**Hand-over note after the visit: walking bug robot**

The customer packs science kits for one of the large toy makers, which reopens its prices every year. They need a six-legged walking bug robot in a soft foam shell, steered by wire from a hand box. It is for children from eight up, indoors, on tables and smooth floors. They plan 20,000 a year.

We deliver the drive body built. The child adds legs and shell with a screwdriver, a hexagon key and a small spanner.

**What it must do**
- Walk forwards and backwards at 35 mm/s or more, and turn on the spot, in runs of ten minutes.
- Carry a fang at the front that the child sets by hand. Its tip moves at least 12 mm and stays where it is put.

**What it must fit**
- The existing hand box: two AA cells (3 V), two spring-centred reversing switches and one keyed four-way XH socket, 2.5 mm pitch, with two contacts for each switch. The lead is at least 1 m long.
- The shop's display case: 240 mm long, 120 mm wide and 160 mm high, lead apart, in any pose.
- At most 280 g without the box.

**What it must survive**
- A 70 N tug on the lead.
- A leg stopped dead or forced by hand: 0.37 N m at the shaft that drives it.
- Legs held while the switches stay pressed. Nothing hot may be within a finger's reach.

EN 71 and EN 62115 apply. Metal that a child can touch must be of lead-free grades.

**Price:** 15 euros ex works without the hand box. The buyer will ask for about 3% less each year, so they would rather we own the costly content than buy it in.

**Our means:** our own moulding, press, turning and assembly shops. Outside we have casters, spring winders, fastener makers, sheet-metal and wood shops, rubber and foam converters, platers, printers, cable makers and hardware wholesalers.

## Design

## Six feet from two switches

The box gives two reversible 3 V circuits and nothing else. One motor a side therefore steers: both forward to walk, one reversed to turn.

| Layout | What it takes | Result |
|---|---|---|
| A motor for each leg | Six motors, and electronics to share two circuits | Loses on price |
| One motor a side, a crank for each leg | Each end leg adds an idler and an output gear: eight more gears | Loses on price |
| One motor and one crank a side, links to the end legs | Two cranks, four flat links | Chosen |

## The step

The crank pin runs on a 6 mm radius and carries the middle leg. A fixed post 19.5 mm above the crank runs in the leg's slot, so the foot, 29.3 mm below the pin, describes an oval. Two links rock the end legs about fixed axles, against the middle foot.

- Middle stroke: 2 × (6 + 29.3 × 6/20.4) = 29 mm.
- End stroke: 2 × 27.5 × 6/13.2 = 25 mm.
- Advance without slip: about 54 mm a turn.

The middle foot reaches 35.3 mm below the crank axis with the pin low and 23.3 mm with it high. An upright end foot stands at 27.5 mm, so the weight passes from one set to the other. With the axles 56.5 mm from the crank, neighbouring boots still pass more than 7 mm apart.

## From 12,300 rpm to a walk

At the 280 g limit the weight is 2.75 N. With all of it on one middle foot and a friction of 1, the crank needs 2.75 × 54.8/25.5 × 6 = 35 N mm.

A worm on a 35-tooth wheel is the short way. At 1.8 N mm from the motor and half lost in friction it stalls at 1.8 × 35 × 0.5 = 32 N mm: too weak. Bought gearmotors would do, but put the costliest content outside our shop.

I choose a 130-size motor and our own moulded train: a 10:36 face stage, then three 10:35 spur stages, 154 to 1. Motor, lead, cells and fuse total 2.55 Ω, so a stall draws 3/2.55 = 1.2 A. At 55% efficiency the crank stalls near 1.8 × 154 × 0.55 = 150 N mm. It turns at 445°/s free and (1 − 35/150) × 445 = 341°/s loaded, which is about 50 mm/s.

## Two cans in a 28 mm case

Two 15 mm cans side by side need 30 mm plus walls. That would widen the whole leg stack, so one motor lies behind the gears and the other stands above them. A central frame holds both, and each side plate closes one side of the gear case. Bearings are plain: greased acetal on steel shafts, the crank's hub in the plate, and the output shaft's inner end in the frame.

## A leg forced by hand

- **Gears:** 370 N mm at a 10.5 mm radius is 35 N. Over 4.3 mm of module 0.6, with a form factor of 0.35, that is about 40 MPa; I allow acetal 65.
- **Axles:** 370/6 = 62 N in a link, square to the throw, plus 30 N at the foot loads an axle 18.5 mm outside the plate. On 3 mm this gives 92 × 18.5/2.65 = 640 MPa. Mild steel would yield, so the axles are hard-drawn stainless, which yields above 1,000 MPa.
- **Heat:** each motor has a resettable fuse that holds 0.5 A and trips at 1 A. Walking draws about 0.15 + 35/150 × 1.03 = 0.39 A. A fuse beside a warm motor holds less than its 0.5 A, so its hold after ten minutes must be worked out, and a larger fuse chosen if it falls short. The fuse alone is not enough: with both motors held, the shared cells leave each 3/2.85 = 1.05 A, barely over the fuse's 1 A. On tired cells (2.4 V) even a single stall draws only 0.94 A, which may not trip it. At 1.05 A a motor makes 1.05² × 1.43 = 1.6 W of heat for as long as the switch is pressed. So a thermal switch is glued to each can, in series with the motor, and opens at 70 °C whatever the current. Its 0.02 Ω hardly alters the stall.
- **Hot fuses:** a tripped fuse runs at up to 125 °C, so a hood from plate to plate shields the rear one. The other reaches 65 mm above the crank. Plates that end at 58 mm would leave 7 mm of it with only the foam over it, and a child may run the bug before that is on. The plates therefore rise to about 73 mm there, and each carries half of a second hood. The leads leave it through a gap of 8 mm, and the socket stands only 4 mm in front of that.

## A tug that must not reach the plug

The ribbon leaves its plug in a slack bow, then two cable ties draw it on to a seat of its own 6 mm width. At 40 N in each strand and a friction of 0.5, they hold 2 ties × 2 strands × 40 × 2 faces × 0.5 = 160 N new. I expect half once the PVC settles.

## The fang and the foam

A click stop would hold the fang only in steps. An O-ring on each trunnion holds it anywhere: the 1.5 mm cord sits in a 1.2 mm gap. Pegs in curved slots end the swing at 4° down and 9° up. The lip is 63 mm from the pivot, so it moves 14 mm.

One pressed cover sticks to the plates. Two separate bands stick to the middle and front legs, and twist as the sides step in turn.

## What each piece is made of

| Pieces | Material | Process | What it asks of the shape |
|---|---|---|---|
| Plates, frame, legs, fang | ABS | Injection moulding | Draft; holes along the pull |
| Boots | TPE | Injection moulding | Socket 0.2 mm under the leg's tongue |
| Motor pinions | PA6 | Injection moulding | Bore 0.05 mm under the shaft |
| Other gears, cranks | Acetal | Injection moulding | Running faces clear of gate scars |
| Links | Steel DC01 | Stamping | Flat, 1 mm |
| Crank pins | Steel C10C | Cold heading | Shoulder upset from wire |
| Link bushes | Brass C260 | Cold heading | Flange on a short barrel |
| Guide posts, collars | Steel S235 | Turning | Round, from bar |
| Output shafts | 11SMnPb30 | Sawn hexagon bar, turned ends | Flats drive gear and crank |
| Axles; gear shafts | Stainless 301; 304 | Cut wire | Gear shafts knurled at the middle |
| Sleeves | Brass C260 | Sawn tube | Square ends |
| Cover; bands | Foam | Pressed; die-cut | Cover 3 mm, bands 2 mm |

Motors, fuses, thermal switches, capacitors, the lead with its plugs and socket, ties, O-rings, clips, adhesive dots, the tie rod, screws, nuts and washers are bought.

## From bare frame to walking bug

The lead is plugged in and tied while the frame is bare and fingers reach it from both sides. Each side is then wired, loaded and screwed shut. Tie rod and axles go through both plates, and the cranks slide on their hexagons by hand. The child's part begins with sleeves, boots, links and legs. Collars lock the legs, then the foam is stuck on. For service, the cover must be peeled off to reach four of the case screws.

## Check against the note

| Target | Verdict |
|---|---|
| 240 × 120 × 160 mm | Met: about 213 × 106 × 137 at the extremes, the length with the front band swung forward by its legs |
| 280 g | Estimated at 232 g; to be weighed |
| 35 mm/s, turning, ten-minute runs | About 50 mm/s before slip; to be tested, once the warm fuse's hold is known |
| Hand box, 1 m lead | Met: XH plug, 1.2 m |
| Fang moves 12 mm and stays | Travel met at 14 mm; hold to be tested |
| 70 N tug | About 80 N once settled: thin, to be tested |
| 0.37 N m on a leg | Output teeth near 40 MPa of 65 allowed; load near dead centre not yet worked out; to be tested |
| Held legs, no reachable heat | Thermal switches open at 70 °C where a fuse may not trip, and hoods keep fingers off both fuses; to be tested |
| Lead-free touchable metal | Met: the leaded output shafts are covered |
| EN 71, EN 62115 | To be tested |
| Child's tools | Met: screwdriver, key, spanner |
| 15 euros | Not costed: the price and the yearly 3% cut must both be worked out before release. Our own gear train, one end leg for four places, one compound gear for four places and plain bearings serve it; the two bought thermal switches do not |

Weak spots that stay open:
- There is no slip clutch, and near dead centre a forced leg can load its link above 62 N. That peak must be worked out for link, axle and crank pin; any that can't bear it must be made stronger, as a clutch in the drive would hardly slip there.
- With all play taken up, the gears' contact ratios are only about 1.1 to 1.2. Moulding tolerances must be added to that sum, and the bores tightened if it nears 1.
- The output gears' outer faces are open below the plates, where lint can enter. The plates' lower edges must come down over them.

design.py (build123d, millimetres) builds the pieces and their assembly, and ends with product, the parts list, where each made piece names the folder of its shop programs. Its other words: bodies: what moves as one, the first standing still; joins: how the copies of a body hold; joints: a tree, each at 0 in the pose drawn; stops: copies that meet at the end of a range; loops: pins that close a linkage; couples: gears, screws, belts and cables; cables: drawn only; order: each copy with the way it comes from, and how far; show: about six seconds of the product at work; slings: cloth or cord fast to two bodies; yearly: how many are made in a year; spec: the ratings, loads, sizes and flows of such a product; drives: what moves each axis; balances: it walks, flies, swims or balances. Part 1 of 2:

FILE: design.py
"""A six-legged, wire-controlled kit walker in a foam shell."""
import functools
import math

from build123d import *


# Places on the chassis are (x, z) from the crank axis, x toward the scoop. Levels (_Y) are distances from the middle plane.
# Angles are counted from upright, anticlockwise as seen from the right side.
RIGHT, LEFT = -1, 1
SIDES = (RIGHT, LEFT)
DRAFT = 0.6
SLOPE = math.tan(math.radians(DRAFT))

# Linkage
AXLE_X = 56.5
THROW = 6
GUIDE = (0, 19.5)
ROCKER = 13.2
LINK_L = 58.5
CRANK_ANGLE = 155
ROD_D, ROD_HOLE = 3, 3.2
EDGE_BREAK = 0.3
TAP_RUNOUT = 1.2
END_PLAY = 0.2

# Side plates
PLATE_Y, PLATE_T = 14, 2.5
PLATE_OUT = PLATE_Y + PLATE_T
PLATE_REAR = [(-66.5, 14), (-67, 9), (-64.5, 2.5), (-64.5, -4)]
PLATE_BELLY = [[(-64.5, -4), (-55, -7), (-40, -6.5), (-27, -5)], [(-27, -0.5), (-14, -2.5), (3, -7), (14.5, -7.5)]]
PLATE_TREAD = [(14.5, -5), (29, -5), (29, -7.5), (40, -7), (40, -4.5), (54, -3), (54, -5.5), (65, -4), (65, -1), (78.5, 2), (79, -1), (90, 2), (89.5, 5)]
TREAD_ROUND = 0.6
PLATE_NOSE = [(100, 8.5), (108, 12.5), (111, 17), (108, 22), (102, 25.5), (92, 28.5)]
PLATE_BACK = [(60, 39), (44, 47.5), (32, 59), (20, 70.5), (8, 72.5), (-4, 69), (-14, 57), (-25, 43.5), (-42, 31), (-59, 22)]
# Over the upright motor's fuse and tags; each plate carries half of it, and the leads leave under its front end
TOP_HOOD = [(-7.5, 50), (-7.5, 60), (0, 68.5), (20, 68.5), (33, 50), (33, 36.5)]
CRANK_BOSS_D, CRANK_BOSS_Y = 9, 20.1
CHASSIS_SCREWS = [(-40.3, 0), (40.3, 0)]
TIE_ROD, TIE_ROD_L = (15, 0), 40
TOP_SCREW = (5, 33)
NOSE_SCREW, MOTOR_SCREWS = (82, 24.3), [(-10.5, 42), (21.5, 42)]  # beside the scoop's guide and the upright motor, under the foam
SUNK_SCREWS = {RIGHT: [NOSE_SCREW], LEFT: [NOSE_SCREW, *MOTOR_SCREWS]}
SMALL_HOLE, SUNK_D, SUNK_DEPTH = 2.4, 4.6, 1

# Legs and boots
LEG_W, LEG_T, LEG_ROUND = 21, 3, 0.4
END_LEG_Y, MIDDLE_LEG_Y = 33.5, 35
SHOULDER = 8.2
TONGUE_W, TONGUE_GAP, FORK_DROP = 17, 6, 10.5
MIDDLE_TOP = 25.5
SLOT_W, SLOT_FROM, SLOT_TO = 2.6, 8.3, 27.5
LEG_BOSS_D, LEG_BOSS_L = 7, 4
EJECTOR_X, EJECTOR_D = 6.2, 4.5
END_BOOT_DROP, MIDDLE_BOOT_DROP = 9, 10.8
BOOT_W, BOOT_T, BOOT_H = 21, 7, 16.5
MOUTH_NOTCH, MOUTH_NOTCH_DEPTH = (7, 5), 1.5
SOCKET_DEPTH, BARB_DEPTH, BARB_H, BARB_L = 14, 7, 0.4, 3
SOLE_L, SOLE_TOE, SOLE_HEEL, SOLE_R = 25, 15.3, 7, 70
TREADS, TREAD_PITCH, TREAD_H = 12, 2, 0.8
INSTEP_H, TOE_H, WELT_ROUND, TREAD_INSET = 3, 1.5, 0.7, 0.4

# Links, crank and their hardware
LINK_W, LINK_T = 4.5, 1
LINK_EYES, LINK_BLEND = (7.5, 12), 2
WASHER_D, WASHER_T, WAVE_T, SMALL_WASHER_T = 12, 1, 0.5, 0.3
LINK_WASHERS = {"rear": 1, "front": 2}  # the links lie one behind the other on the crank pin
BUSH_D, BUSH_L, BUSH_FLANGE_D, BUSH_FLANGE_T = 4.5, 1.2, 9, 1
CRANK_Y, CRANK_T, CRANK_HUB_D, CRANK_LOBE_D, CRANK_WAIST_R = 20.3, 4, 9, 7, 5
SPARE_THROW = 8
JOURNAL_D, JOURNAL_Y, JOURNAL_PLAY = 6, 14.7, 0.15  # it ends short of the output gear's gate scar
PIN_SEAT, PIN_TAIL_D, PIN_GROOVE_D, PIN_GROOVE_W = 5, 3.5, 2.9, 1.2
PIN_BOSS_D = 6.8  # the lobe stands 1 mm proud round the moulded-in pin
PIN_SHOULDER_D, PIN_SHOULDER_Y, PIN_STEP_Y, PIN_TIP_D, PIN_TIP_Y = 5, 30.2, 49.3, 2.6, 52.8
COLLAR_D, COLLAR_L, COLLAR_BORE = 9, 6, 3.1
AXLE_L = 86.8
SLEEVE_D = 5
POST_D, POST_PIN_D, POST_TIP_Y = 7, 2.2, 38.9
POST_TAP = 8

# Gear train, greased: a 10:36 face stage of module 0.5, then three 10:35 stages of module 0.6 = 154 to 1
FACE_MODULE, MODULE, PRESSURE_ANGLE, SHIFT, THINNING, ROOT_ROUND = 0.5, 0.6, 20, 0.35, 0.03, 0.2
MOTOR_TEETH, CROWN_TEETH, PINION_TEETH, WHEEL_TEETH = 10, 36, 10, 35
CENTRES = MODULE * (PINION_TEETH + WHEEL_TEETH) / 2
CROWN_SHAFT_ANGLE, IDLER_SHAFT_ANGLE = -24, -92
SHAFT_D, GEAR_BORE, SHAFT_GRIP = 2, 2.1, 0.05
CROWN_SHAFT_L, CROWN_KNURL_L, IDLER_SHAFT_L, IDLER_KNURL_L = 31.2, 2.6, 41, 8
HUB_D, WHEEL_T, PINION_L = 5, 1.6, 4.8
CROWN_Y, FIRST_GEAR_Y, SECOND_GEAR_Y, OUTPUT_Y = 2.2, 5.4, 7.4, 9.4
THRUST_GAP = 0.02  # the mesh pushes the crown and the second gear out against the plate; their end play lies on the inner side
THRUST_RING = (3.2, 0.6)  # on the frame's bosses and the crown's end; each runs inside the next gear's gate scar, and is higher than it
GATE_R = 2.14  # of the compound gear's scar, between the ring and the tips of the wheel beside it
CROWN_TIP_Y, CROWN_TOOTH_H, CROWN_DISC_D, CROWN_DISC_T, CROWN_HUB_D = 3, 1.1, 20.4, 1, 5.6
CROWN_TOOTH = [(8.8, 0.42, 1.05), (10, 0.28, 1.57)]  # radius, and the thickness there at the tip and the root
OUTPUT_T, OUTPUT_HUB_L, OUTPUT_WEB, OUTPUT_RECESS, OUTPUT_NECK_D = 4.3, 0.2, 2, (4, 7.9), 4.6
HEX_AF, HEX_TIP_D, HEX_Y, HEX_TAP, SPIGOT_D = 3, 2.8, 4.9, 5, 2.5
HEX_SOCKET, HEX_ROUND = 3.05, 0.15  # gear and crank slide on the 3 mm hexagon bar
HEX_GAP = 0.4  # to the frame's boss: the crank lands on the plate first, so the hexagon's corners take no thrust
CLIP_Y, GROOVE_D, GROOVE_W = 5.9, 2.3, 0.65
MOTOR_D, MOTOR_FLATS, MOTOR_L, MOTOR_SHAFT_L, MOTOR_TAGS = 20, 15, 25, 9.5, 7  # 130-size can
MOTOR_REACH, MOTOR_Y, MOTOR_PINION_L, TAG_L = 16, 0.8, 5, 3.5
MOTOR_ANGLE = {RIGHT: 90, LEFT: 0}
MOTOR_PLAY, MOTOR_RIBS, RIB_CRUSH = 0.1, (9, 19), 0.04
FUSE_D, FUSE_T, FUSE_PITCH, FUSE_LEAD = 7.5, 3, 5, 3
THERMAL_SWITCH, SWITCH_TAB = (12, 3, 6), 1.5  # across the can, off its flat, along it

# Gear frame
WEB_T, WALL = 2, 1.5
WEB_OUTLINE = [(-40, -1), (-37, 1), (-9.5, 1), (12.5, -2), (40, -2), (43, 3), (46, 18.5), (82, 22), (82, 25.2), (33, 25.2), (26, 29), (23, 43),
               (-12, 43), (-13, 29), (-18, 23), (-36, 23), (-36, 4), (-40, 2)]
# The case's wall runs from plate to plate: under the rear motor, round the output gears to the tie rod, and from there round the other gears
BELLY_FROM, GUARD_R, GUARD_ARC = -35.5, 12.2, (175, 355)  # it guards the output gears' rims; only their outer faces stay open below the plates
CASE_WALL = [(16.5, -2), (33, -2), (33, 27), (-7, 27), (-11.5, 23.2)]
# A tripped fuse runs at 125 C: a hood from plate to plate keeps fingers in the open tail off the rear motor's fuse and tags
FUSE_HOOD, HOOD_STAY = [(-42.5, 1), (-51, 6), (-51, 25.5), (-42, 31), (-27, 31)], (4, 8)
FRAME_BOSS_D, PILOT_D, SMALL_BOSS_D, SMALL_PILOT_D, SMALL_PILOT_L = 6.5, 2.3, 5, 1.7, 9
WINDOW_AT, WINDOW = 10.5, (8, 11)
SHELF_Z, SHELF_FROM, SHELF_W, DUCT_Z = 26, 32.3, 8, 29.2
TETHER_TIES, TIE_EYE = (70.5, 76), (3.5, 1.8)  # the strain relief, between the plug and the nose's boss

# Scoop: a lever on two trunnions, guided by two pegs whose slots end its swing. Its places count from the pivot.
SCOOP_PIVOT, SCOOP_GUIDE, SCOOP_RANGE = (56.2, 11.6), (32.8, 4), (-4, 9)
SCOOP_BLADE = [(0, 0), (16, 2), SCOOP_GUIDE, (40.3, 2.9), (46.8, -0.6), (50.8, -5.6), (55.3, -11.6), (61.6, -15.1)]  # its arm, between the plates
SCOOP_WALLS = (2.9,) * 11 + (2.8, 2.7, 2.6, 2.5, 2.3, 2, 1.8, 1.6, 1.3, 1)
SCOOP_W, SCOOP_PEG_D, PIVOT_HOLE, PIVOT_PEG_Y, GUIDE_SLOT_W = 20, 2.8, 3, 15.9, 3.4
TRUNNION_D, GUIDE_PAD, CUP_D, CUP_BORE = 4.2, (8, 3.6), 9.6, 6.6
RING_BORE, RING_CORD = 4, 1.5

# Foam
FOAM_T = 2
DOT_D, DOT_T = 12.7, 1
COVER_WALL = 3
COVER_BASE = 6
# x, height of the crown, half width and height of the shoulder, its softness, half width at the base
COVER_ROWS = [
    (-84, 9, 3, 8.5, 1.5, 8), (-77, 25, 10, 22, 5, 17), (-66, 50, 19, 44, 10, 22), (-56, 67, 24, 63, 12, 24),
    (-50, 76, 25.5, 72, 10, 25.5), (-42, 78.5, 25, 73, 10, 25), (-32, 80.5, 23, 75, 13, 23), (-18, 83, 22, 78, 15, 22),
    (3, 85, 21.5, 80.5, 16, 21.5), (17, 87, 21, 83, 13, 21), (24, 90, 20.5, 87, 9, 20.5), (31, 89, 20.5, 86, 9, 20.5),
    (39, 83, 20.5, 78, 13, 20.5), (52, 73, 20.5, 67, 16, 20.5), (68, 58, 20.5, 52, 16, 20.5), (82, 44.5, 20.5, 39, 13, 20.5),
    (90, 40, 20.5, 35, 12, 20.5), (98, 36, 20.5, 32, 11, 20.5), (110, 27, 20.5, 23, 11, 20.5)]
COVER_RIM = [(-90, 21), (-76, 20), (-62, 18.5), (-47, 18), (-36, 20), (-29, 25), (-24, 32), (-17, 35), (-5, 35), (9, 37.5), (17, 38), (27, 35), (41, 32),
             (53, 25.5), (64, 19.5), (75, 17), (83, 19.5), (91, 19.5), (97, 24), (102, 29), (106, 35), (116, 42)]
# The edge of each dart's flap, from its root down
COVER_DARTS = [
    [(-48, 67), (-45, 62), (-36, 58), (-24, 52), (-19, 46), (-22, 37), (-26, 29)],
    [(27, 84), (28, 78), (27.5, 62), (26.5, 48), (24, 42), (18, 39)],
    [(92, 48), (91.5, 41), (91, 35), (89.5, 30), (87, 25), (82, 20)]]
DART_PUCKER, DART_RUN = 1.2, 30
COVER_DOTS = [(48, 36), (71, 26)]
MIDDLE_DOT, FRONT_DOT = 33.2, 9.3  # as far on to the legs as the guide pin's travel and the link screw's head allow
# width, corner radii (rear, front), height, crown radius, flank radius, flank angle
MIDDLE_BAND = dict(width=38, corners=(16, 16), height=75, crown=32, flank=60, sweep=30, inside=MIDDLE_LEG_Y + LEG_T + DOT_T)
FRONT_BAND = dict(width=39, corners=(14, 20), height=65, crown=34, flank=45, sweep=25, inside=END_LEG_Y + LEG_T + DOT_T)
BAND_FLAT = 2.5
MIDDLE_BAND_END, MIDDLE_BAND_LEAN = (-1.2, 21.5), -1.2
FRONT_BAND_END, FRONT_BAND_LEAN = (51.5, 17), -22.5

# Tether
CORE_D, CORE_TIED, PLUG_PITCH = 1.5, 1.3, 2.5
RIBBON_W = 4 * CORE_D
TETHER_SLACK = (59.5, 30.8)  # the top of the bow between plug and ties, which keeps a tug off the crimps
# place, level, heading and twist of the ribbon
TETHER = [((105, 21.5), -2, [1, -0.25, -0.35], 20), ((126, 10), -9, [1, -0.35, -0.7], 100),
          ((134.5, 2), -12, [1, -0.4, -1.3], 165), ((148, -16.5), -19, [1, -0.7, -1.6], 220)]
PLUG_AT, PLUG_TURN = (166, -38, 0), -35
PLUG, PLUG_KEY, PLUG_KEYS = (7.8, 12.3, 4.2), (0.8, 1.4), 3.75  # XH, four ways
PLUG_FLANGE, PLUG_BARB, PLUG_BARB_H = (0.9, 13.1), (4, 6), 0.35  # a rim to grip, and a locking ramp on each key
CONTACT_PIN, CONTACT_GAP = 0.64, 0.6  # the plug's contacts pinch the socket's square pins
SOCKET, SOCKET_X, SOCKET_FLOOR, PLUG_DEPTH = (13, 14, 7.8), 44.5, 1.2, 5


def toward(start, angle, length):
    return start[0] - length * math.sin(math.radians(angle)), start[1] + length * math.cos(math.radians(angle))


def bearing(start, end):
    return math.degrees(math.atan2(start[0] - end[0], end[1] - start[1]))


def rocker_angle(axle):
    """How far an end leg leans, with its link on the crank pin."""
    span = math.dist(axle, CRANK_PIN)
    spread = math.degrees(math.acos((span**2 + ROCKER**2 - LINK_L**2) / (2 * span * ROCKER)))
    return bearing(axle, CRANK_PIN) - math.copysign(spread, axle[0])


def meshed(angle, teeth, way, mate_teeth):
    """The angle of a gear that meshes, in that way, with one that stands at angle."""
    return way + 180 + ((way - angle) * teeth / 360 + 0.5) % 1 * 360 / mate_teeth


CRANK_AXIS = (0, 0)
CRANK_PIN = toward(CRANK_AXIS, CRANK_ANGLE, THROW)
MIDDLE_ANGLE = bearing(CRANK_PIN, GUIDE)
AXLES = {"rear": (-AXLE_X, 0), "front": (AXLE_X, 0)}
LEAN = {end: rocker_angle(axle) for end, axle in AXLES.items()}
LINK_SCREW = {end: toward(axle, LEAN[end], ROCKER) for end, axle in AXLES.items()}
BUSH_Y = {end: END_LEG_Y - count * WASHER_T for end, count in LINK_WASHERS.items()}
NUT_Y = {end: y - BUSH_L - BUSH_FLANGE_T - WAVE_T for end, y in BUSH_Y.items()}
CROWN_SHAFT = toward(CRANK_AXIS, CROWN_SHAFT_ANGLE, CENTRES)
IDLER_SHAFT = toward(CROWN_SHAFT, IDLER_SHAFT_ANGLE, CENTRES)
SECOND_ANGLE = meshed(CRANK_ANGLE, WHEEL_TEETH, CROWN_SHAFT_ANGLE, PINION_TEETH)
FIRST_ANGLE = meshed(SECOND_ANGLE, WHEEL_TEETH, IDLER_SHAFT_ANGLE, PINION_TEETH)
CROWN_ANGLE = meshed(FIRST_ANGLE, WHEEL_TEETH, IDLER_SHAFT_ANGLE + 180, PINION_TEETH)
SOLE_DROP = BOOT_H + 2
CRANK_Z = -CRANK_PIN[1] + (MIDDLE_BOOT_DROP + SOLE_DROP - SOLE_R) * math.cos(math.radians(MIDDLE_ANGLE)) + SOLE_R
UP = (Align.CENTER, Align.CENTER, Align.MIN)
DOWN = (Align.CENTER, Align.CENTER, Align.MAX)


def level(z, down=False):
    return Plane((0, 0, z), (1, 0, 0), (0, 0, -1 if down else 1))


def post(at, d, z0, z1):
    """A round post that narrows from z0 to z1."""
    height = abs(z1 - z0)
    return Solid.make_cone(d / 2, d / 2 - height * SLOPE, height, Plane((*at, z0), z_dir=(0, 0, z1 - z0)))


def pin(at, d, z0, z1):
    return Solid.make_cylinder(d / 2, z1 - z0, Plane((*at, z0)))


def turned(profile):
    """A solid of revolution from (radius, z) corners."""
    with BuildPart() as part:
        with BuildSketch(Plane.XZ):
            Polygon(*profile, align=None)
        revolve(axis=Axis.Z)
    return part.part


def bore(at, d, z0, z1):
    """A hole from z0 up to z1, with a lead-in at z0."""
    return Pos(*at) * turned([(0, z0), (d / 2 + EDGE_BREAK, z0), (d / 2, z0 + EDGE_BREAK), (d / 2, z1), (0, z1)])


def tapped_hole(d, drill, depth):
    """A blind metric thread from z = 0 up, with the drill's run-out and point."""
    return turned([(0, 0), (d / 2, 0), (d / 2, depth), (drill / 2, depth), (drill / 2, depth + TAP_RUNOUT), (0, depth + TAP_RUNOUT + 0.3 * drill)])


# ---------------------------------------------------------------- chassis

GEAR_L = WHEEL_T + PINION_L
IDLER_BOSS, CROWN_BOSS = FIRST_GEAR_Y + GEAR_L + 0.1 - PLATE_Y, SECOND_GEAR_Y + GEAR_L + THRUST_GAP - PLATE_Y
CUP_L = PLATE_Y - SCOOP_W / 2 - 2 * END_PLAY


def guide_slot(side):
    """An arc about the scoop's pivot; the peg meets its ends at the ends of the range."""
    radius = math.hypot(*SCOOP_GUIDE)
    spare = math.degrees((GUIDE_SLOT_W - SCOOP_PEG_D) / 2 / radius)
    lifts = (SCOOP_RANGE[0] + spare, 0, SCOOP_RANGE[1] - spare)
    path = [toward(SCOOP_PIVOT, bearing((0, 0), SCOOP_GUIDE) + lift, radius) for lift in lifts]
    with BuildPart() as slot:
        with BuildSketch():
            SlotArc(Edge.make_three_point_arc(*[(-side * x, z) for x, z in path]), GUIDE_SLOT_W)
        extrude(amount=PLATE_T, dir=(0, 0, 1))
    return slot.part


def plate_holes(side):
    """Cored from the inner face, where the round ones are led in. The crown shaft's is blind."""
    plain = [(TIE_ROD, 2.3), (SCOOP_PIVOT, PIVOT_HOLE)] + [(at, SMALL_HOLE) for at in SUNK_SCREWS[side] + [TOP_SCREW] * (side == RIGHT)]
    plain += [(at, ROD_HOLE) for at in (*AXLES.values(), *CHASSIS_SCREWS, GUIDE)]
    bearings = [(IDLER_SHAFT, SHAFT_D + 0.05, IDLER_BOSS, PLATE_T),
                (CROWN_SHAFT, SHAFT_D + 0.05, CROWN_BOSS, CROWN_SHAFT_L / 2 + END_PLAY - PLATE_Y), (SCOOP_PIVOT, CUP_BORE, -CUP_L, 0)]
    return [guide_slot(side), *(bore((-side * x, z), *sizes) for (x, z), *sizes in [(*hole, 0, PLATE_T) for hole in plain] + bearings)]


def side_plate(side):
    """Inner face on z = 0. It closes one side of the gear case and presses that side's motor into its pocket."""
    with BuildPart() as plate:
        with BuildSketch() as outline:
            with BuildLine():
                Spline(*PLATE_REAR[:3])
                Line(*PLATE_REAR[2:])
                Spline(*PLATE_BELLY[0])
                Line(PLATE_BELLY[0][-1], PLATE_BELLY[1][0])
                Spline(*PLATE_BELLY[1])
                Polyline(PLATE_BELLY[1][-1], *PLATE_TREAD)
                Spline(PLATE_TREAD[-1], *PLATE_NOSE)
                Spline(PLATE_NOSE[-1], *PLATE_BACK, PLATE_REAR[0])
            make_face()
            fillet(outline.vertices().filter_by(lambda v: v.Y <= PLATE_TREAD[-1][1] + 0.01 and v.X > PLATE_REAR[-1][0] + 1), TREAD_ROUND)
        extrude(amount=PLATE_T, dir=(0, 0, 1))
        chamfer(plate.faces().sort_by(Axis.Z)[-1].edges(), EDGE_BREAK)
        add(post(CRANK_AXIS, CRANK_BOSS_D, PLATE_T, CRANK_BOSS_Y - PLATE_Y))
        add(post(CRANK_AXIS, JOURNAL_D + JOURNAL_PLAY, CRANK_BOSS_Y - PLATE_Y, 0), mode=Mode.SUBTRACT)  # tapered like the crank's journal
        chamfer(plate.faces().sort_by(Axis.Z)[-1].inner_wires()[0].edges(), EDGE_BREAK)
        # thrust bosses, the friction ring's cup, counterbores and motor ribs
        add(post(IDLER_SHAFT, HUB_D, 0, IDLER_BOSS))
        add(post(CROWN_SHAFT, HUB_D, 0, CROWN_BOSS))
        add(post(SCOOP_PIVOT, CUP_D, 0, -CUP_L))
        add([pin(at, SUNK_D, PLATE_T - SUNK_DEPTH, PLATE_T) for at in SUNK_SCREWS[side]], mode=Mode.SUBTRACT)
        with BuildSketch() as ribs:
            with Locations(*[toward(CROWN_SHAFT, MOTOR_ANGLE[side], MOTOR_REACH + along) for along in MOTOR_RIBS]):
                Rectangle(12, WALL, rotation=MOTOR_ANGLE[side])
        extrude(ribs.sketch, amount=PLATE_Y - MOTOR_Y - MOTOR_FLATS / 2 + RIB_CRUSH, dir=(0, 0, -1), taper=DRAFT)
        with BuildSketch() as hood:
            with BuildLine():
                FilletPolyline(*TOP_HOOD, radius=2 * WALL)
                offset(amount=WALL / 2)
            make_face()
        extrude(hood.sketch, amount=PLATE_Y - 0.1, dir=(0, 0, -1), taper=DRAFT)
        if side == LEFT:
            mirror(about=Plane.YZ, mode=Mode.REPLACE)
        add(plate_holes(side), mode=Mode.SUBTRACT)
    return plate.part


def make_right_plate():
    return side_plate(RIGHT)


def make_left_plate():
    return side_plate(LEFT)  # the right plate's mirror image, but for its motor ribs and upper screws


def motor_plane(side, z=0):
    """In the gear frame: origin at the motor's face, y along the can, z toward the side that it goes in from."""
    out = toward((0, 0), MOTOR_ANGLE[side], 1)
    normal = Vector(0, 0, -side)
    return Plane(Vector(*toward(CROWN_SHAFT, MOTOR_ANGLE[side], MOTOR_REACH)) + normal * z, Vector(*out).cross(normal), normal)


def motor_room(side):
    """The can's pocket, with notches for its nose and its end bell."""
    with BuildPart() as room:
        for along, size, depth in ((MOTOR_L / 2, (MOTOR_D + MOTOR_PLAY, MOTOR_L + MOTOR_PLAY), MOTOR_FLATS / 2), (-1, (6.1, 3), 3.05), (MOTOR_L + 1, (2 * MOTOR_TAGS + 3, 3), 5.2)):
            with BuildSketch(motor_plane(side, MOTOR_Y - depth)):
                with Locations((0, along)):
                    Rectangle(*size)
            extrude(amount=depth + PLATE_Y, taper=-DRAFT)
    return room.part


def case_walls():
    """The wall under the rear motor, the hood over its fuse, the guard round the output gears, and the wall round the other gears."""
    with BuildPart() as walls:
        rim = Edge.make_circle(GUARD_R, start_angle=GUARD_ARC[0], end_angle=GUARD_ARC[1])
        with BuildSketch() as guard:
            SlotArc(rim, WALL)
        with BuildSketch() as belly:
            with Locations((BELLY_FROM, (rim @ 0).Y)):
                Rectangle(-GUARD_R - BELLY_FROM, WALL, align=(Align.MIN, Align.CENTER))
        with BuildSketch() as case:
            with BuildLine():
                FilletPolyline(*CASE_WALL, radius=2 * WALL)
                offset(amount=WALL / 2)
            make_face()
        with BuildSketch() as hood:
            with BuildLine():
                FilletPolyline(*FUSE_HOOD, radius=2 * WALL)
                offset(amount=WALL / 2)
            make_face()
        for wall in (guard, belly, case, hood):
            extrude(wall.sketch, amount=PLATE_Y - 0.1, both=True, taper=DRAFT)
    return walls.part


def make_gear_frame():
    """Web on z = 0, right side toward +z. One motor lies behind the gears, the other stands above them. An arm carries the socket, anchors the tether and ties the plates' noses."""
    floor, top, border = MOTOR_Y - MOTOR_FLATS / 2, MOTOR_Y + MOTOR_FLATS / 2, 2 * WALL + 0.4
    with BuildPart() as frame:
        with BuildSketch():
            Polygon(*WEB_OUTLINE, align=None)
            Circle(GUARD_R)
            with Locations(FUSE_HOOD[-1]):  # ties the hood's end to the motor's pocket
                Rectangle(*HOOD_STAY, align=(Align.MAX, Align.MAX))
            with Locations(*[(x, SHELF_Z - WALL - 0.5) for x in (SOCKET_X, *TETHER_TIES)]):  # eyes for the cable ties
                Rectangle(*TIE_EYE, mode=Mode.SUBTRACT)
            for side in SIDES:  # windows for the motor pinions
                with Locations(toward(CROWN_SHAFT, MOTOR_ANGLE[side], WINDOW_AT)):
                    Rectangle(*WINDOW, rotation=MOTOR_ANGLE[side], mode=Mode.SUBTRACT)
        extrude(amount=WEB_T / 2, both=True)
        add(case_walls())
        for way in (1, -1):
            for at in CHASSIS_SCREWS:
                add(post(at, FRAME_BOSS_D, 0, way * PLATE_Y))
            add(post(CRANK_AXIS, 6, 0, way * (HEX_Y - HEX_GAP)))
            for at, y in ((IDLER_SHAFT, FIRST_GEAR_Y - 0.1), (CROWN_SHAFT, CROWN_Y - END_PLAY)):
                add([post(at, HUB_D, 0, way * (y - THRUST_RING[1])), post(at, THRUST_RING[0], way * (y - THRUST_RING[1]), way * y)])
        with BuildSketch() as cradle:  # half a tube under the tie rod, clear of the first gears
            with Locations(TIE_ROD):
                Circle(FRAME_BOSS_D / 2)
                Rectangle(10, 5, rotation=bearing(TIE_ROD, IDLER_SHAFT), align=(Align.CENTER, Align.MIN), mode=Mode.SUBTRACT)
        extrude(cradle.sketch, amount=PLATE_Y, both=True, taper=DRAFT)
        ledge = (SOCKET[0] + WALL + 0.1) / 2
        with BuildSketch() as shelf:  # the socket lies between its two ledges
            with Locations((SHELF_FROM, SHELF_Z)):
                Rectangle(SOCKET_X + ledge + WALL / 2 - SHELF_FROM, WALL, align=(Align.MIN, Align.MAX))
            with Locations((SOCKET_X - ledge, SHELF_Z), (SOCKET_X + ledge, SHELF_Z)):
                Rectangle(WALL, SOCKET_FLOOR - 0.1, align=(Align.CENTER, Align.MIN))
        extrude(shelf.sketch, amount=SHELF_W / 2, both=True, taper=DRAFT)
        with BuildSketch() as seat:  # no wider than the ribbon, so that the ties bear on the ribbon with their whole pull
            with Locations((SOCKET_X + ledge, SHELF_Z)):
                Rectangle(NOSE_SCREW[0] - SOCKET_X - ledge, WALL, align=(Align.MIN, Align.MAX))
        extrude(seat.sketch, amount=RIBBON_W / 2, both=True, taper=DRAFT)
        for side in SIDES:
            with BuildSketch(motor_plane(side)) as pocket:
                with Locations((0, MOTOR_L / 2)):
                    RectangleRounded(MOTOR_D + border, MOTOR_L + border, 1.5)
            extrude(pocket.sketch, amount=top, taper=DRAFT)
            extrude(pocket.sketch, amount=WALL - floor, dir=-motor_plane(side).z_dir, taper=DRAFT)
            add(motor_room(side), mode=Mode.SUBTRACT)
        add(post(TOP_SCREW, SMALL_BOSS_D, -floor, PLATE_Y))
        add(post(TOP_SCREW, SMALL_PILOT_D, PLATE_Y, WALL - floor - 0.5), mode=Mode.SUBTRACT)
        for side in SIDES:
            add([post(at, SMALL_BOSS_D, 0, -side * PLATE_Y) for at in SUNK_SCREWS[side]])
            add([post(at, SMALL_PILOT_D, -side * PLATE_Y, -side * (PLATE_Y - SMALL_PILOT_L)) for at in SUNK_SCREWS[side]], mode=Mode.SUBTRACT)
        for at in CHASSIS_SCREWS:
            add([post(at, PILOT_D, way * PLATE_Y, way * WEB_T / 2) for way in (1, -1)], mode=Mode.SUBTRACT)
        for at, d in ((CRANK_AXIS, SPIGOT_D + 0.1), (CROWN_SHAFT, SHAFT_D - SHAFT_GRIP), (IDLER_SHAFT, SHAFT_D - SHAFT_GRIP), (TIE_ROD, 2.5)):  # narrowest in the web
            add([post(at, d + 2 * PLATE_Y * SLOPE, way * PLATE_Y, 0) for way in (1, -1)], mode=Mode.SUBTRACT)
    return frame.part


def blade_section(z):
    """The blade thins from its guide to its lip, and by the draft toward its edges."""
    middle = Edge.make_spline([Vector(*p, z) for p in SCOOP_BLADE], tangents=[Vector(*SCOOP_GUIDE), Vector(1, -0.25)])
    halves = [(k / (len(SCOOP_WALLS) - 1), wall / 2 - abs(z) * SLOPE) for k, wall in enumerate(SCOOP_WALLS)]
    top, under = [Edge.make_spline([middle @ t + (middle % t).cross(Vector(0, 0, way)) * half for t, half in halves]) for way in (1, -1)]
    return Face(Wire([top, Edge.make_line(top @ 1, under @ 1), under, Edge.make_line(under @ 0, top @ 0)]))


def make_scoop():
    """The white fang, set by hand. An O-ring, squeezed by a fifth between each trunnion and its cup, keeps the setting; the guide pads take a push from the side."""
    seat, peg, shoulder = TRUNNION_D / 2, SCOOP_PEG_D / 2, PLATE_Y - END_PLAY
    trunnion = [(seat, shoulder - EDGE_BREAK), (seat - EDGE_BREAK, shoulder), (peg, shoulder), (peg, PIVOT_PEG_Y - EDGE_BREAK), (peg - EDGE_BREAK, PIVOT_PEG_Y), (0, PIVOT_PEG_Y)]
    with BuildPart() as scoop:
        loft([blade_section(z) for z in (-SCOOP_W / 2, 0, SCOOP_W / 2)], ruled=True)
        with BuildSketch() as pad:
            with Locations(SCOOP_GUIDE):
                SlotOverall(*GUIDE_PAD)
        extrude(pad.sketch, amount=shoulder, both=True, taper=DRAFT)
        add(Rot(0, 0, 180) * turned([*[(r, -z) for r, z in trunnion[::-1]], (seat + shoulder * SLOPE, 0), *trunnion]))
        add(Pos(*SCOOP_GUIDE) * rod(SCOOP_PEG_D, 2 * PLATE_OUT))
    return scoop.part


def rod(d, length):
    with BuildPart() as part:
        Cylinder(d / 2, length)
        chamfer(part.edges().filter_by(GeomType.CIRCLE), EDGE_BREAK)
    return part.part


def make_axle():
    return rod(ROD_D, AXLE_L)


def make_crown_shaft():
    """Knurled in the middle, where the gear frame grips it."""
    return rod(SHAFT_D, CROWN_SHAFT_L)


def make_idler_shaft():
    """Knurled in the middle, where the gear frame grips it."""
    return rod(SHAFT_D, IDLER_SHAFT_L)


SLEEVE_L = END_LEG_Y - PLATE_OUT - END_PLAY


def make_sleeve():
    with BuildPart() as sleeve:
        Cylinder(SLEEVE_D / 2, SLEEVE_L, align=UP)
        Cylinder(ROD_HOLE / 2, SLEEVE_L, align=UP, mode=Mode.SUBTRACT)
    return sleeve.part


POST_L, POST_TIP = MIDDLE_LEG_Y - PLATE_OUT - END_PLAY, POST_TIP_Y - PLATE_OUT


def make_guide_post():
    with BuildPart() as guide:
        Cylinder(POST_D / 2, POST_L, align=UP)
        Cylinder(POST_PIN_D / 2, POST_TIP, align=UP)
        chamfer(guide.edges().filter_by(GeomType.CIRCLE).filter_by(lambda e: e.radius > 3 or e.center().Z > POST_L + 1), EDGE_BREAK)
        add(tapped_hole(3, 2.5, POST_TAP), mode=Mode.SUBTRACT)
    return guide.part


# ---------------------------------------------------------------- gear train

def gear_outline(teeth, shift, module):
    """Involute teeth, the first on +y."""
    pitch, alpha = module * teeth / 2, math.radians(PRESSURE_ANGLE)
    base, tip, root = pitch * math.cos(alpha), pitch + module * (1 + shift), pitch - module * (1.25 - shift)
    thickness = module * (math.pi / 2 + 2 * shift * math.tan(alpha)) - THINNING

    def half_angle(r):
        roll = math.acos(min(base / r, 1))
        return math.degrees(thickness / (2 * pitch) + math.tan(alpha) - alpha - math.tan(roll) + roll)

    foot, step, edges = root + ROOT_ROUND, 360 / teeth, []
    start = max(base, foot)
    for k in range(teeth):
        spot = lambda r, way, turn=k * step: Vector(*toward((0, 0), turn + way * half_angle(r), r))
        for way in (-1, 1):
            edges.append(Edge.make_three_point_arc(spot(start, way), spot((2 * start + tip) / 3, way), spot(tip, way)))
            if start > foot:
                edges.append(Edge.make_line(spot(foot, way), spot(start, way)))
        edges.append(Edge.make_line(spot(tip, -1), spot(tip, 1)))
        edges.append(Edge.make_three_point_arc(spot(foot, 1), spot(root, 0, (k + 0.5) * step), spot(foot, -1, (k + 1) * step)))
    return Face(Wire(edges))


def teeth(count, shift, z0, z1, module=MODULE):
    return Solid.extrude(Pos(0, 0, z0) * gear_outline(count, shift, module), (0, 0, z1 - z0))


def make_motor_pinion():
    with BuildPart() as pinion:
        add(teeth(MOTOR_TEETH, SHIFT, 0, MOTOR_PINION_L, FACE_MODULE))
        add(bore((0, 0), SHAFT_D - 0.05, 0, MOTOR_PINION_L), mode=Mode.SUBTRACT)
    return pinion.part


CROWN_ROOT, CROWN_L = CROWN_TIP_Y + CROWN_TOOTH_H - CROWN_Y, SECOND_GEAR_Y - CROWN_Y - THRUST_GAP


def make_crown_gear():
    """A face gear: the flanks lean further toward the rim, as the pinion rolls there."""
    with BuildPart() as crown:
        Cylinder(CROWN_HUB_D / 2, CROWN_ROOT, align=UP)
        add(pin((0, 0), CROWN_DISC_D, CROWN_ROOT, CROWN_ROOT + CROWN_DISC_T))
        sections = []
        for radius, tip, root in CROWN_TOOTH:
            with BuildSketch(Plane.XZ.offset(-radius), mode=Mode.PRIVATE) as section:
                Polygon((-root / 2, CROWN_ROOT), (-tip / 2, CROWN_ROOT - CROWN_TOOTH_H), (tip / 2, CROWN_ROOT - CROWN_TOOTH_H), (root / 2, CROWN_ROOT), align=None)
            sections.append(section.sketch)
        tooth = loft(sections, ruled=True, mode=Mode.PRIVATE)
        with PolarLocations(0, CROWN_TEETH):
            add(tooth)
        add(teeth(PINION_TEETH, SHIFT, CROWN_ROOT + CROWN_DISC_T, CROWN_L - THRUST_RING[1]))
        Cylinder(THRUST_RING[0] / 2, CROWN_L, align=UP)
        add(bore((0, 0), GEAR_BORE, 0, CROWN_L), mode=Mode.SUBTRACT)
    return crown.part


def make_compound_gear():
    with BuildPart() as gear:
        add(teeth(WHEEL_TEETH, -SHIFT, 0, WHEEL_T))
        add(teeth(PINION_TEETH, SHIFT, WHEEL_T, GEAR_L))
        add(bore((0, 0), GEAR_BORE, 0, GEAR_L), mode=Mode.SUBTRACT)
    return gear.part


def hexagon_socket(z0, z1):
    with BuildPart() as socket:
        with BuildSketch(level(z0)) as section:
            RegularPolygon(HEX_SOCKET / 2, 6, major_radius=False)
            fillet(section.vertices(), HEX_ROUND)
        extrude(amount=z1 - z0)
    return socket.part


def make_output_gear():
    """It slides on the hexagon, between the clip and the side plate, which its hub bears on."""
    with BuildPart() as gear:
        add(teeth(WHEEL_TEETH, -SHIFT, 0, OUTPUT_T))
        with BuildSketch(level(OUTPUT_WEB)):
            Circle(OUTPUT_RECESS[1])
        extrude(amount=OUTPUT_T, mode=Mode.SUBTRACT)
        Cylinder(OUTPUT_RECESS[0], OUTPUT_T + OUTPUT_HUB_L, align=UP)
        fillet(gear.edges().filter_by(lambda e: abs(e.center().Z - OUTPUT_WEB) < 0.01 and e.length > 20), 0.8)
        Cylinder(OUTPUT_NECK_D / 2, OUTPUT_Y - CLIP_Y - GROOVE_W, align=DOWN)
        add(hexagon_socket(CLIP_Y - OUTPUT_Y, OUTPUT_T + OUTPUT_HUB_L), mode=Mode.SUBTRACT)
    return gear.part


SPIGOT_L, HEX_L = HEX_Y - 0.5, CRANK_Y + CRANK_T - HEX_Y


def make_output_shaft():
    """It ends flush with the crank's face, so that the crank screw's washer is tightened on steel."""
    with BuildPart() as shaft:
        with BuildSketch():
            RegularPolygon(HEX_AF / 2, 6, major_radius=False)
        extrude(amount=HEX_L)
        add(turned([(0, 0), (HEX_AF, 0), (HEX_AF, HEX_L - HEX_AF + HEX_TIP_D / 2), (HEX_TIP_D / 2, HEX_L), (0, HEX_L)]), mode=Mode.INTERSECT)
        with BuildSketch(level(CLIP_Y - HEX_Y)):  # groove for a DIN 6799 clip
            Circle(HEX_AF)
            Circle(GROOVE_D / 2, mode=Mode.SUBTRACT)
        extrude(amount=GROOVE_W, mode=Mode.SUBTRACT)
        Cylinder(SPIGOT_D / 2, SPIGOT_L, align=DOWN)
        chamfer(shaft.faces().sort_by(Axis.Z)[0].edges(), EDGE_BREAK)
        add(level(HEX_L, down=True) * tapped_hole(2, 1.6, HEX_TAP), mode=Mode.SUBTRACT)
    return shaft.part


# ---------------------------------------------------------------- linkage

PIN_IN_CRANK = Pos(0, THROW, PIN_SEAT)


def make_crank():
    """Two throws; the pin is moulded into the shorter one. Its long hub is the bearing in the side plate.
    It slides on the hexagon by hand, up to the plate's boss; the flats drive it, and the screw's washer keeps it on."""
    with BuildPart() as crank:
        with BuildSketch() as arm:
            Circle(CRANK_HUB_D / 2)
            with Locations((0, THROW), (0, -SPARE_THROW)):
                Circle(CRANK_LOBE_D / 2)
            with Locations((0, -SPARE_THROW / 2)):
                Rectangle(CRANK_LOBE_D - 2.5, SPARE_THROW)
            fillet(arm.vertices().filter_by(lambda v: v.Y > 1 and abs(v.X) > 1 and v.Y < THROW - 1), CRANK_WAIST_R)
            fillet(arm.vertices().filter_by(lambda v: 1 < abs(v.X) < 4 and -7 < v.Y < -1), 0.8)
        extrude(amount=CRANK_T)
        draft(crank.faces().sort_by(Axis.Z)[1:-1], level(CRANK_T, down=True), DRAFT)
        add(post((0, 0), JOURNAL_D, 0, JOURNAL_Y - CRANK_Y))
        chamfer(crank.faces().sort_by(Axis.Z)[0].edges(), EDGE_BREAK)
        add(post((0, THROW), PIN_BOSS_D, CRANK_T, PIN_SEAT))
        add(hexagon_socket(JOURNAL_Y - CRANK_Y, CRANK_T), mode=Mode.SUBTRACT)
        chamfer(crank.faces().sort_by(Axis.Z)[0].inner_wires()[0].edges(), EDGE_BREAK)
        add(pin((0, -SPARE_THROW), ROD_D, 0, CRANK_T), mode=Mode.SUBTRACT)
        add(PIN_IN_CRANK * make_crank_pin(), mode=Mode.SUBTRACT)
    return crank.part


def crank_pin_profile():
    """From its tail outward: the seat in the crank, the shoulder that the links lie against, the leg's journal and the tip."""
    shoulder, step, tip = (y - CRANK_Y - PIN_SEAT for y in (PIN_SHOULDER_Y, PIN_STEP_Y, PIN_TIP_Y))
    tail, r, big, small = PIN_TAIL_D / 2, ROD_D / 2, PIN_SHOULDER_D / 2, PIN_TIP_D / 2
    return [(0, -PIN_SEAT), (tail, -PIN_SEAT), (tail, 0), (big, 0), (big, shoulder - 0.2), (big - 0.2, shoulder), (r, shoulder),
            (r, step - 0.4), (small, step), (small, tip - 0.3), (small - 0.3, tip), (0, tip)]


def make_crank_pin():
    """The crank is moulded round its tail, which is knurled against turning and grooved against pulling out."""
    with BuildPart() as crank_pin:
        add(turned(crank_pin_profile()))
        with BuildSketch(level(-PIN_SEAT / 2)):
            Circle(PIN_TAIL_D)
            Circle(PIN_GROOVE_D / 2, mode=Mode.SUBTRACT)
        extrude(amount=PIN_GROOVE_W / 2, both=True, mode=Mode.SUBTRACT)
    return crank_pin.part


def make_link():
    with BuildPart() as link:
        with BuildSketch() as outline:
            Rectangle(LINK_W, LINK_L, align=(Align.CENTER, Align.MIN))
            for y, eye in zip((0, LINK_L), LINK_EYES):
                with Locations((0, y)):
                    Circle(eye / 2)
            fillet(outline.vertices().filter_by(lambda v: abs(abs(v.X) - LINK_W / 2) < 0.01), LINK_BLEND)
            for y, hole in zip((0, LINK_L), (ROD_HOLE, BUSH_D + 0.2)):
                with Locations((0, y)):
                    Circle(hole / 2, mode=Mode.SUBTRACT)
        extrude(amount=LINK_T)
    return link.part


def bush_profile():
    bore, end = COLLAR_BORE / 2, -BUSH_L - BUSH_FLANGE_T
    return [(bore, end), (BUSH_FLANGE_D / 2, end), (BUSH_FLANGE_D / 2, -BUSH_L), (BUSH_D / 2, -BUSH_L), (BUSH_D / 2, 0), (bore, 0)]


def make_link_bush():
    """The nut clamps it on a large steel washer, so that the link stays free and the leg bears no point load."""
    return turned(bush_profile())


def make_collar():
    with BuildPart() as collar:
        Cylinder(COLLAR_D / 2, COLLAR_L, align=UP)
        chamfer(collar.edges().filter_by(GeomType.CIRCLE), EDGE_BREAK)
        add(level(COLLAR_L, down=True) * bore((0, 0), COLLAR_BORE, 0, COLLAR_L), mode=Mode.SUBTRACT)
        with Locations((0, 0, COLLAR_L / 2)):
            Cylinder(1.5, COLLAR_D, rotation=(-90, 0, 0), align=UP, mode=Mode.SUBTRACT)  # M3
    return collar.part


def leg_blank(top, boot_drop):
    """Pivot at the origin, round top about y = top, forked tongue with barbs that bite into the boot."""
    with BuildPart() as leg:
        with BuildSketch() as outline:
            with Locations((0, top)):
                Circle(LEG_W / 2)
                Rectangle(LEG_W, top + SHOULDER, align=(Align.CENTER, Align.MAX))
            Rectangle(TONGUE_W, boot_drop + SOCKET_DEPTH, align=(Align.CENTER, Align.MAX))
            with Locations((0, -FORK_DROP)):
                Rectangle(TONGUE_GAP, SOCKET_DEPTH + 1, align=(Align.CENTER, Align.MAX), mode=Mode.SUBTRACT)
            fillet(outline.vertices().group_by(Axis.Y)[0], 1.5)
        extrude(amount=LEG_T)
        fillet(leg.faces().sort_by(Axis.Z)[-1].edges(), LEG_ROUND)
        edge, barb = TONGUE_W / 2, -boot_drop - BARB_DEPTH
        with BuildSketch():
            Polygon((edge, barb), (edge, barb - BARB_L), (edge + BARB_H, barb), align=None)
            mirror(about=Plane.YZ)
        extrude(amount=LEG_T - LEG_ROUND)
    return leg.part


def end_leg_holes():
    return [bore((0, y), ROD_HOLE, 0, LEG_T) for y in (0, ROCKER)]


def make_end_leg():
    with BuildPart() as leg:
        add(leg_blank(ROCKER, END_BOOT_DROP))
        add(end_leg_holes(), mode=Mode.SUBTRACT)
    return leg.part


def make_middle_leg():
    inner_boss = BUSH_Y["rear"] + 0.1 - MIDDLE_LEG_Y
    with BuildPart() as leg:
        add(leg_blank(MIDDLE_TOP, MIDDLE_BOOT_DROP))
        add(post((0, 0), LEG_BOSS_D, LEG_T, LEG_T + LEG_BOSS_L))
        add(post((0, 0), LEG_BOSS_D, 0, inner_boss))
        add(bore((0, 0), ROD_HOLE, inner_boss, LEG_T + LEG_BOSS_L), mode=Mode.SUBTRACT)
        with BuildSketch():
            with Locations((0, (SLOT_FROM + SLOT_TO) / 2)):
                SlotOverall(SLOT_TO - SLOT_FROM, SLOT_W, rotation=90)
        extrude(amount=LEG_T, mode=Mode.SUBTRACT)
        fillet(leg.edges(Select.LAST).filter_by(lambda e: abs(e.center().Z - LEG_T) < 0.01 and abs(e.center().X) < SLOT_W and SLOT_FROM - 1 < e.center().Y < SLOT_TO + 1), 0.9)
        for x in (-EJECTOR_X, EJECTOR_X):
            add(pin((x, (SLOT_FROM + SLOT_TO) / 2), EJECTOR_D, LEG_T - 0.2, LEG_T), mode=Mode.SUBTRACT)
    return leg.part


def make_boot():
    """Mouth on z = 0, toe toward -y. The foot has a rounded welt; the ribbed, slightly rockered sole stands back from it."""
    instep, toe = INSTEP_H - BOOT_H, TOE_H - BOOT_H
    with BuildPart() as boot:
        with BuildSketch(Plane.YZ):
            Polygon((-SOLE_TOE, -BOOT_H), (SOLE_HEEL, -BOOT_H), (SOLE_HEEL, instep), (-SOLE_HEEL + 1.2, instep), (-SOLE_TOE, toe), align=None)
        extrude(amount=SOLE_L / 2, both=True)
        fillet(boot.edges().filter_by(lambda e: e.center().Z > 0.1 - BOOT_H and (abs(e.center().X) > 1 or not -SOLE_TOE + 1 < e.center().Y < 0)), WELT_ROUND)
        with BuildSketch():
            RectangleRounded(BOOT_W, BOOT_T, 2.5)
        extrude(amount=-BOOT_H, taper=-3)
        fillet(boot.faces().sort_by(Axis.Z)[-1].edges(), 0.7)
        fillet(boot.edges().filter_by(lambda e: abs(e.center().Z - instep) < 0.01 and max(abs(v.X) for v in e.vertices()) < SOLE_L / 2 - 1), 0.55)
        with BuildSketch(Plane.XZ.offset(TREAD_INSET - SOLE_HEEL)):
            ribs = [(k - (TREADS - 1) / 2) * TREAD_PITCH for k in range(TREADS)]
            low = lambda x: SOLE_R - SOLE_DROP - math.sqrt(SOLE_R**2 - x**2)
            edge = [(x + dx, min(low(x) + dz, -BOOT_H - 0.6)) for x in ribs for dx, dz in ((-0.7, TREAD_H), (-0.35, 0), (0.35, 0), (0.7, TREAD_H))]
            Polygon((edge[0][0], -BOOT_H), *edge, (edge[-1][0], -BOOT_H), align=None)
        extrude(amount=SOLE_HEEL + SOLE_TOE - 2 * TREAD_INSET)
        with BuildSketch():  # grips the tongue
            Rectangle(TONGUE_W - 0.2, LEG_T - 0.2)
        extrude(amount=-SOCKET_DEPTH, mode=Mode.SUBTRACT)
        chamfer(boot.faces().sort_by(Axis.Z)[-1].inner_wires()[0].edges(), EDGE_BREAK)
        with BuildSketch():  # the notch in the middle of the mouth
            Rectangle(*MOUTH_NOTCH)
        extrude(amount=-MOUTH_NOTCH_DEPTH, mode=Mode.SUBTRACT)
    return boot.part


# ---------------------------------------------------------------- foam

def blend(points, t):
    """The point at t, 0 to 1, on the smooth curve that these points steer from the first to the last."""
    beyond = lambda a, b: [2 * p - q for p, q in zip(a, b)]
    padded = [beyond(*points[:2]), *points, beyond(points[-1], points[-2])]
    k = min(max(int(t * (len(points) - 1)), 0), len(points) - 2)
    f = t * (len(points) - 1) - k
    weights = ((1 - f) ** 3, 3 * f**3 - 6 * f * f + 4, -3 * f**3 + 3 * f * f + 3 * f + 1, f**3)
    return [sum(w * c for w, c in zip(weights, column)) / 6 for column in zip(*padded[k:k + 4])]


def zero_of(rising):
    low, high = 0.0, 1.0
    for _ in range(20):
        middle = (low + high) / 2
        low, high = (middle, high) if rising(middle) < 0 else (low, middle)
    return low


def ease(t):
    t = min(max(t, 0), 1)
    return t * t * (3 - 2 * t)


def cover_point(along, across):
    """On the cover's plain skin: along from tail to nose, across from the right rim to the left."""
    x, crown, y, z, soft, foot = blend(COVER_ROWS, along)
    near = lambda p: [a + (b - a) * soft / math.dist((y, z), p) for a, b in zip((y, z), p)]
    half = [near((0, crown)), (y, z), near((foot, COVER_BASE)), (foot, COVER_BASE)]
    return Vector(x, *blend([*((-a, b) for a, b in half[::-1]), (0, crown), *half], across))


def cover_rib(alongs, lift, square=False):
    """Points over the cover from base to base, lifted off the plain skin; a square rib keeps its x."""
    points = []
    for k, along in enumerate(alongs):
        across = k / (len(alongs) - 1)
        point = cover_point(along, across)
        normal = (cover_point(along + 1e-4, across) - point).cross(cover_point(along, across + 1e-4) - point) * 1e6
        moved = point + normal.normalized() * lift(point, k)
        points.append(Vector(point.X if square else moved.X, moved.Y, point.Z + (moved.Z - point.Z) * ease((point.Z - COVER_BASE) / 5)))
    return points

@functools.cache
def cover_outside():
    """Four panels; each but the last rises toward its dart and laps over the next like a tile."""
    count, steps = 101, 24

    def seam(dart):
        edge_x = lambda z: blend(dart, zero_of(lambda t: z - blend(dart, t)[1]))[0]
        half = [zero_of(lambda u: (p := cover_point(u, k / (count - 1))).X - edge_x(p.Z)) for k in range(count // 2 + 1)]
        return half + half[-2::-1]

    def pucker(p):
        return sum(DART_PUCKER * math.exp(-(math.dist((p.X, p.Z), (dart[0][0] - 1, dart[0][1] + 1.5)) / 4) ** 2) for dart in COVER_DARTS[:2]) * ease(abs(p.Y) / 10 - 1)

    def closed(points):
        return Wire([Edge.make_spline(points, parameters=list(range(count))), Edge.make_line(points[-1], points[0])])

    faces, start, last = [], [0.0] * count, None
    for dart in [*COVER_DARTS, None]:
        end = seam(dart) if dart else [1.0] * count
        lap = dart and [FOAM_T * ease((dart[0][1] - cover_point(u, k / (count - 1)).Z) / 4) for k, u in enumerate(end)]
        lift = lambda p, k: pucker(p) + (lap[k] * ease(1 + (p.X - dart[0][0]) / DART_RUN) if dart else 0)
        ribs = [closed(cover_rib([a + (b - a) * n / steps for a, b in zip(start, end)], lift)) for n in range(steps + 1)]
        faces += Shell.make_loft([last, ribs[0]], ruled=True).faces() if last else [Face(ribs[0])]
        faces += Shell.make_loft(ribs).faces()
        start, last = [u + 0.005 for u in end], ribs[-1]
    return Solid(Shell([*faces, Face(last)]))


@functools.cache
def cover_inside():
    steps = 60
    ribs = [cover_rib([0.02 + 0.97 * n / steps] * 81, lambda p, k: -COVER_WALL, square=n in (0, steps)) for n in range(steps + 1)]
    skin = Face.make_surface_from_array_of_points(ribs, tol=0.02, min_deg=3)
    edges = skin.edges().sort_by(lambda edge: edge.length)
    sills = [Edge.make_line(arch @ 0, arch @ 1) for arch in edges[:2]]
    return Solid(Shell([skin, *(Face(Wire(pair)) for pair in zip(edges, sills)), Face(Wire([*edges[2:], *sills]))]))


@functools.cache
def below_rim():
    with BuildPart() as below:
        with BuildSketch(Plane.XZ.offset(-45)):
            with BuildLine():
                Spline(*COVER_RIM)
                Polyline(COVER_RIM[-1], (COVER_RIM[-1][0], 0), (COVER_RIM[0][0], 0), COVER_RIM[0])
            make_face()
        extrude(amount=90)
    return below.part


def make_body_cover():
    with BuildPart() as cover:
        add(cover_outside())
        add(below_rim(), mode=Mode.SUBTRACT)
        add(cover_inside(), mode=Mode.SUBTRACT)
    return cover.part


def band_runs(band):
    """Half a band from its middle: (flat, inside radius, angle) twice, and the flat that lies on the leg."""
    sweep = math.radians(band["sweep"])
    across = band["crown"] * math.cos(sweep) + BAND_FLAT * math.sin(sweep) + band["flank"] * (1 - math.cos(sweep))
    drop = FOAM_T + band["crown"] * (1 - math.sin(sweep)) + BAND_FLAT * math.cos(sweep) + band["flank"] * math.sin(sweep)
    return [(band["inside"] - across, band["crown"], 90 - band["sweep"]), (BAND_FLAT, band["flank"], band["sweep"])], band["height"] - drop


def arch(band):
    """A round-ended strip arched over x, its ends on z = 0."""
    bends, leg = band_runs(band)
    with BuildPart() as strip:
        with BuildSketch(Plane.YZ) as section:
            with BuildLine():
                ends = []
                for out in (0, FOAM_T):
                    point, way = Vector(0, band["height"] - FOAM_T + out), Vector(1, 0)
                    ends.append([point])
                    for flat, radius, angle in bends:
                        bend = JernArc(Line(point, point + way * flat) @ 1, way, radius + out, -angle)
                        point, way = bend @ 1, bend % 1
                    ends[-1].append(Line(point, point + way * leg) @ 1)
                for inner, outer in zip(*ends):
                    Line(inner, outer)
            make_face()
            mirror(about=Plane.YZ)
        extrude(amount=band["width"] / 2, both=True)
        with BuildSketch(Plane.XZ) as outline:
            Rectangle(band["width"], band["height"] + 1, align=(Align.CENTER, Align.MIN))
            for corner, radius in zip(outline.vertices().group_by(Axis.Y)[0].sort_by(Axis.X), band["corners"]):
                fillet(outline.vertices().sort_by_distance(corner)[0], radius)
        extrude(amount=band["inside"] + 5, both=True, mode=Mode.INTERSECT)
    return strip.part


def make_middle_band():
    return arch(MIDDLE_BAND)


def make_front_band():
    return arch(FRONT_BAND)


# ---------------------------------------------------------------- bought

def pan_screw(d, length, head, height, point):
    with BuildPart() as screw:
        with BuildSketch(Plane.XZ):
            with BuildLine():
                Polyline((0.29 * head, height), (0, height), (0, -length), (point[0] / 2, -length), (d / 2, point[1] - length), (d / 2, 0), (head / 2, 0), (head / 2, 0.43 * height))
                RadiusArc((head / 2, 0.43 * height), (0.29 * head, height), -0.65 * height)
            make_face()
        revolve(axis=Axis.Z)
        with BuildSketch(level(height)):
            Rectangle(0.54 * head, 0.14 * head)
            Rectangle(0.14 * head, 0.54 * head)
        extrude(amount=-0.55 * height, mode=Mode.SUBTRACT)
    return screw.part


def make_link_screw():
    return pan_screw(3, 12, 5.6, 2.4, (2.3, 0.36))


def make_post_screw():
    return pan_screw(3, 8, 5.6, 2.4, (2.3, 0.36))


def make_crank_screw():
    return pan_screw(2, 5, 4, 1.6, (1.5, 0.24))


def make_tie_rod():
    return turned([(0, 0), (1, 0), (1, 0.24 - TIE_ROD_L), (0.75, -TIE_ROD_L), (0, -TIE_ROD_L)])


def make_chassis_screw():
    return pan_screw(2.9, 13, 5.5, 2.4, (0.6, 2.3))


def make_top_screw():
    return pan_screw(2.2, 8, 4.2, 1.8, (0.4, 1.76))


def hex_nut(d, flats, height):
    with BuildPart() as nut:
        with BuildSketch():
            RegularPolygon(flats / 2, 6, major_radius=False)
            Circle(d / 2, mode=Mode.SUBTRACT)
        extrude(amount=height)
        add(turned([(0, 0), (flats / 2, 0), (0.6 * flats, 0.08 * flats), (0.6 * flats, height - 0.08 * flats), (flats / 2, height), (0, height)]), mode=Mode.INTERSECT)
    return nut.part


def make_link_nut():
    return hex_nut(3, 5.5, 2.4)


def make_rod_nut():
    return hex_nut(2, 4, 1.6)


def make_set_screw():
    with BuildPart() as screw:
        add(turned([(0, -3), (1.15, -3), (1.5, -2.64), (1.5, 0), (0, 0)]))
        with BuildSketch():
            RegularPolygon(0.75, 6, major_radius=False)
        extrude(amount=-1.2, mode=Mode.SUBTRACT)
    return screw.part


def washer(hole, d, thickness):
    with BuildPart() as ring:
        Cylinder(d / 2, thickness, align=UP)
        Cylinder(hole / 2, thickness, align=UP, mode=Mode.SUBTRACT)
    return ring.part


def make_spacer_washer():
    return washer(ROD_HOLE, WASHER_D, WASHER_T)


def make_lock_washer():
    return washer(ROD_HOLE, 7, WAVE_T)


def make_small_lock_washer():
    return washer(2.2, 5, WAVE_T)


def make_crank_washer():
    return washer(2.2, 5, SMALL_WASHER_T)


def make_friction_ring():
    with BuildPart() as ring:
        Torus((RING_BORE + RING_CORD) / 2, RING_CORD / 2)
    return ring.part


def make_shaft_clip():
    with BuildPart() as clip:
        with BuildSketch():
            Circle(3)
            Circle(GROOVE_D / 2, mode=Mode.SUBTRACT)
            Rectangle(3, 1.94, align=(Align.MIN, Align.CENTER), mode=Mode.SUBTRACT)
        extrude(amount=GROOVE_W - 0.05)
    return clip.part


def make_adhesive_dot():
    with BuildPart() as dot:
        Cylinder(DOT_D / 2, DOT_T, align=UP)
    return dot.part


def make_motor():
    """Can, nose, end bell and the two solder tags."""
    with BuildPart() as motor:
        with BuildSketch():
            Circle(MOTOR_D / 2)
            Rectangle(MOTOR_D, MOTOR_FLATS, mode=Mode.INTERSECT)
        extrude(amount=-MOTOR_L)
        add([pin((0, 0), 6, 0, 1.6), pin((0, 0), 10, -MOTOR_L - 2, -MOTOR_L)])
        with Locations((-MOTOR_TAGS, 0, -MOTOR_L), (MOTOR_TAGS, 0, -MOTOR_L)):
            Box(0.4, 2, TAG_L, align=DOWN)
        add(pin((0, 0), SHAFT_D + 0.06, -MOTOR_L, 1.6), mode=Mode.SUBTRACT)
    return motor.part


def make_motor_shaft():
    """Its end is knurled for the pinion, and drawn smooth"""
    with BuildPart() as shaft:
        add(pin((0, 0), SHAFT_D, 0.05 - MOTOR_L, MOTOR_SHAFT_L))
    return shaft.part


def make_capacitor():
    """A disc behind the end bell, its leads spread to the tags."""
    with BuildPart() as capacitor:
        add(pin((0, 0), 5, -2.4, 0))
        fillet(capacitor.edges().filter_by(GeomType.CIRCLE), 0.9)
        with Locations((0, 0, -0.6)):
            Cylinder(0.25, 2 * MOTOR_TAGS - 0.4, rotation=(0, 90, 0))
    return capacitor.part


def make_motor_fuse():
    """A disc with two leads along +z; the first, on the axis, is soldered to a motor tag."""
    with BuildPart() as fuse:
        with Locations((-FUSE_PITCH / 2, 0, -FUSE_LEAD - FUSE_D / 2)):
            Cylinder(FUSE_D / 2, FUSE_T, rotation=(90, 0, 0))
        fillet(fuse.edges().filter_by(GeomType.CIRCLE), 0.9)
        with Locations((0, 0, 0), (-FUSE_PITCH, 0, 0)):
            Box(0.5, 0.5, FUSE_LEAD + FUSE_D / 2, align=DOWN)
    return fuse.part


def make_thermal_switch():
    """A flat bimetal switch with a tab at each end."""
    with BuildPart() as switch:
        Box(*THERMAL_SWITCH)
        Box(THERMAL_SWITCH[0] + 2 * SWITCH_TAB, 0.4, 2)
    return switch.part
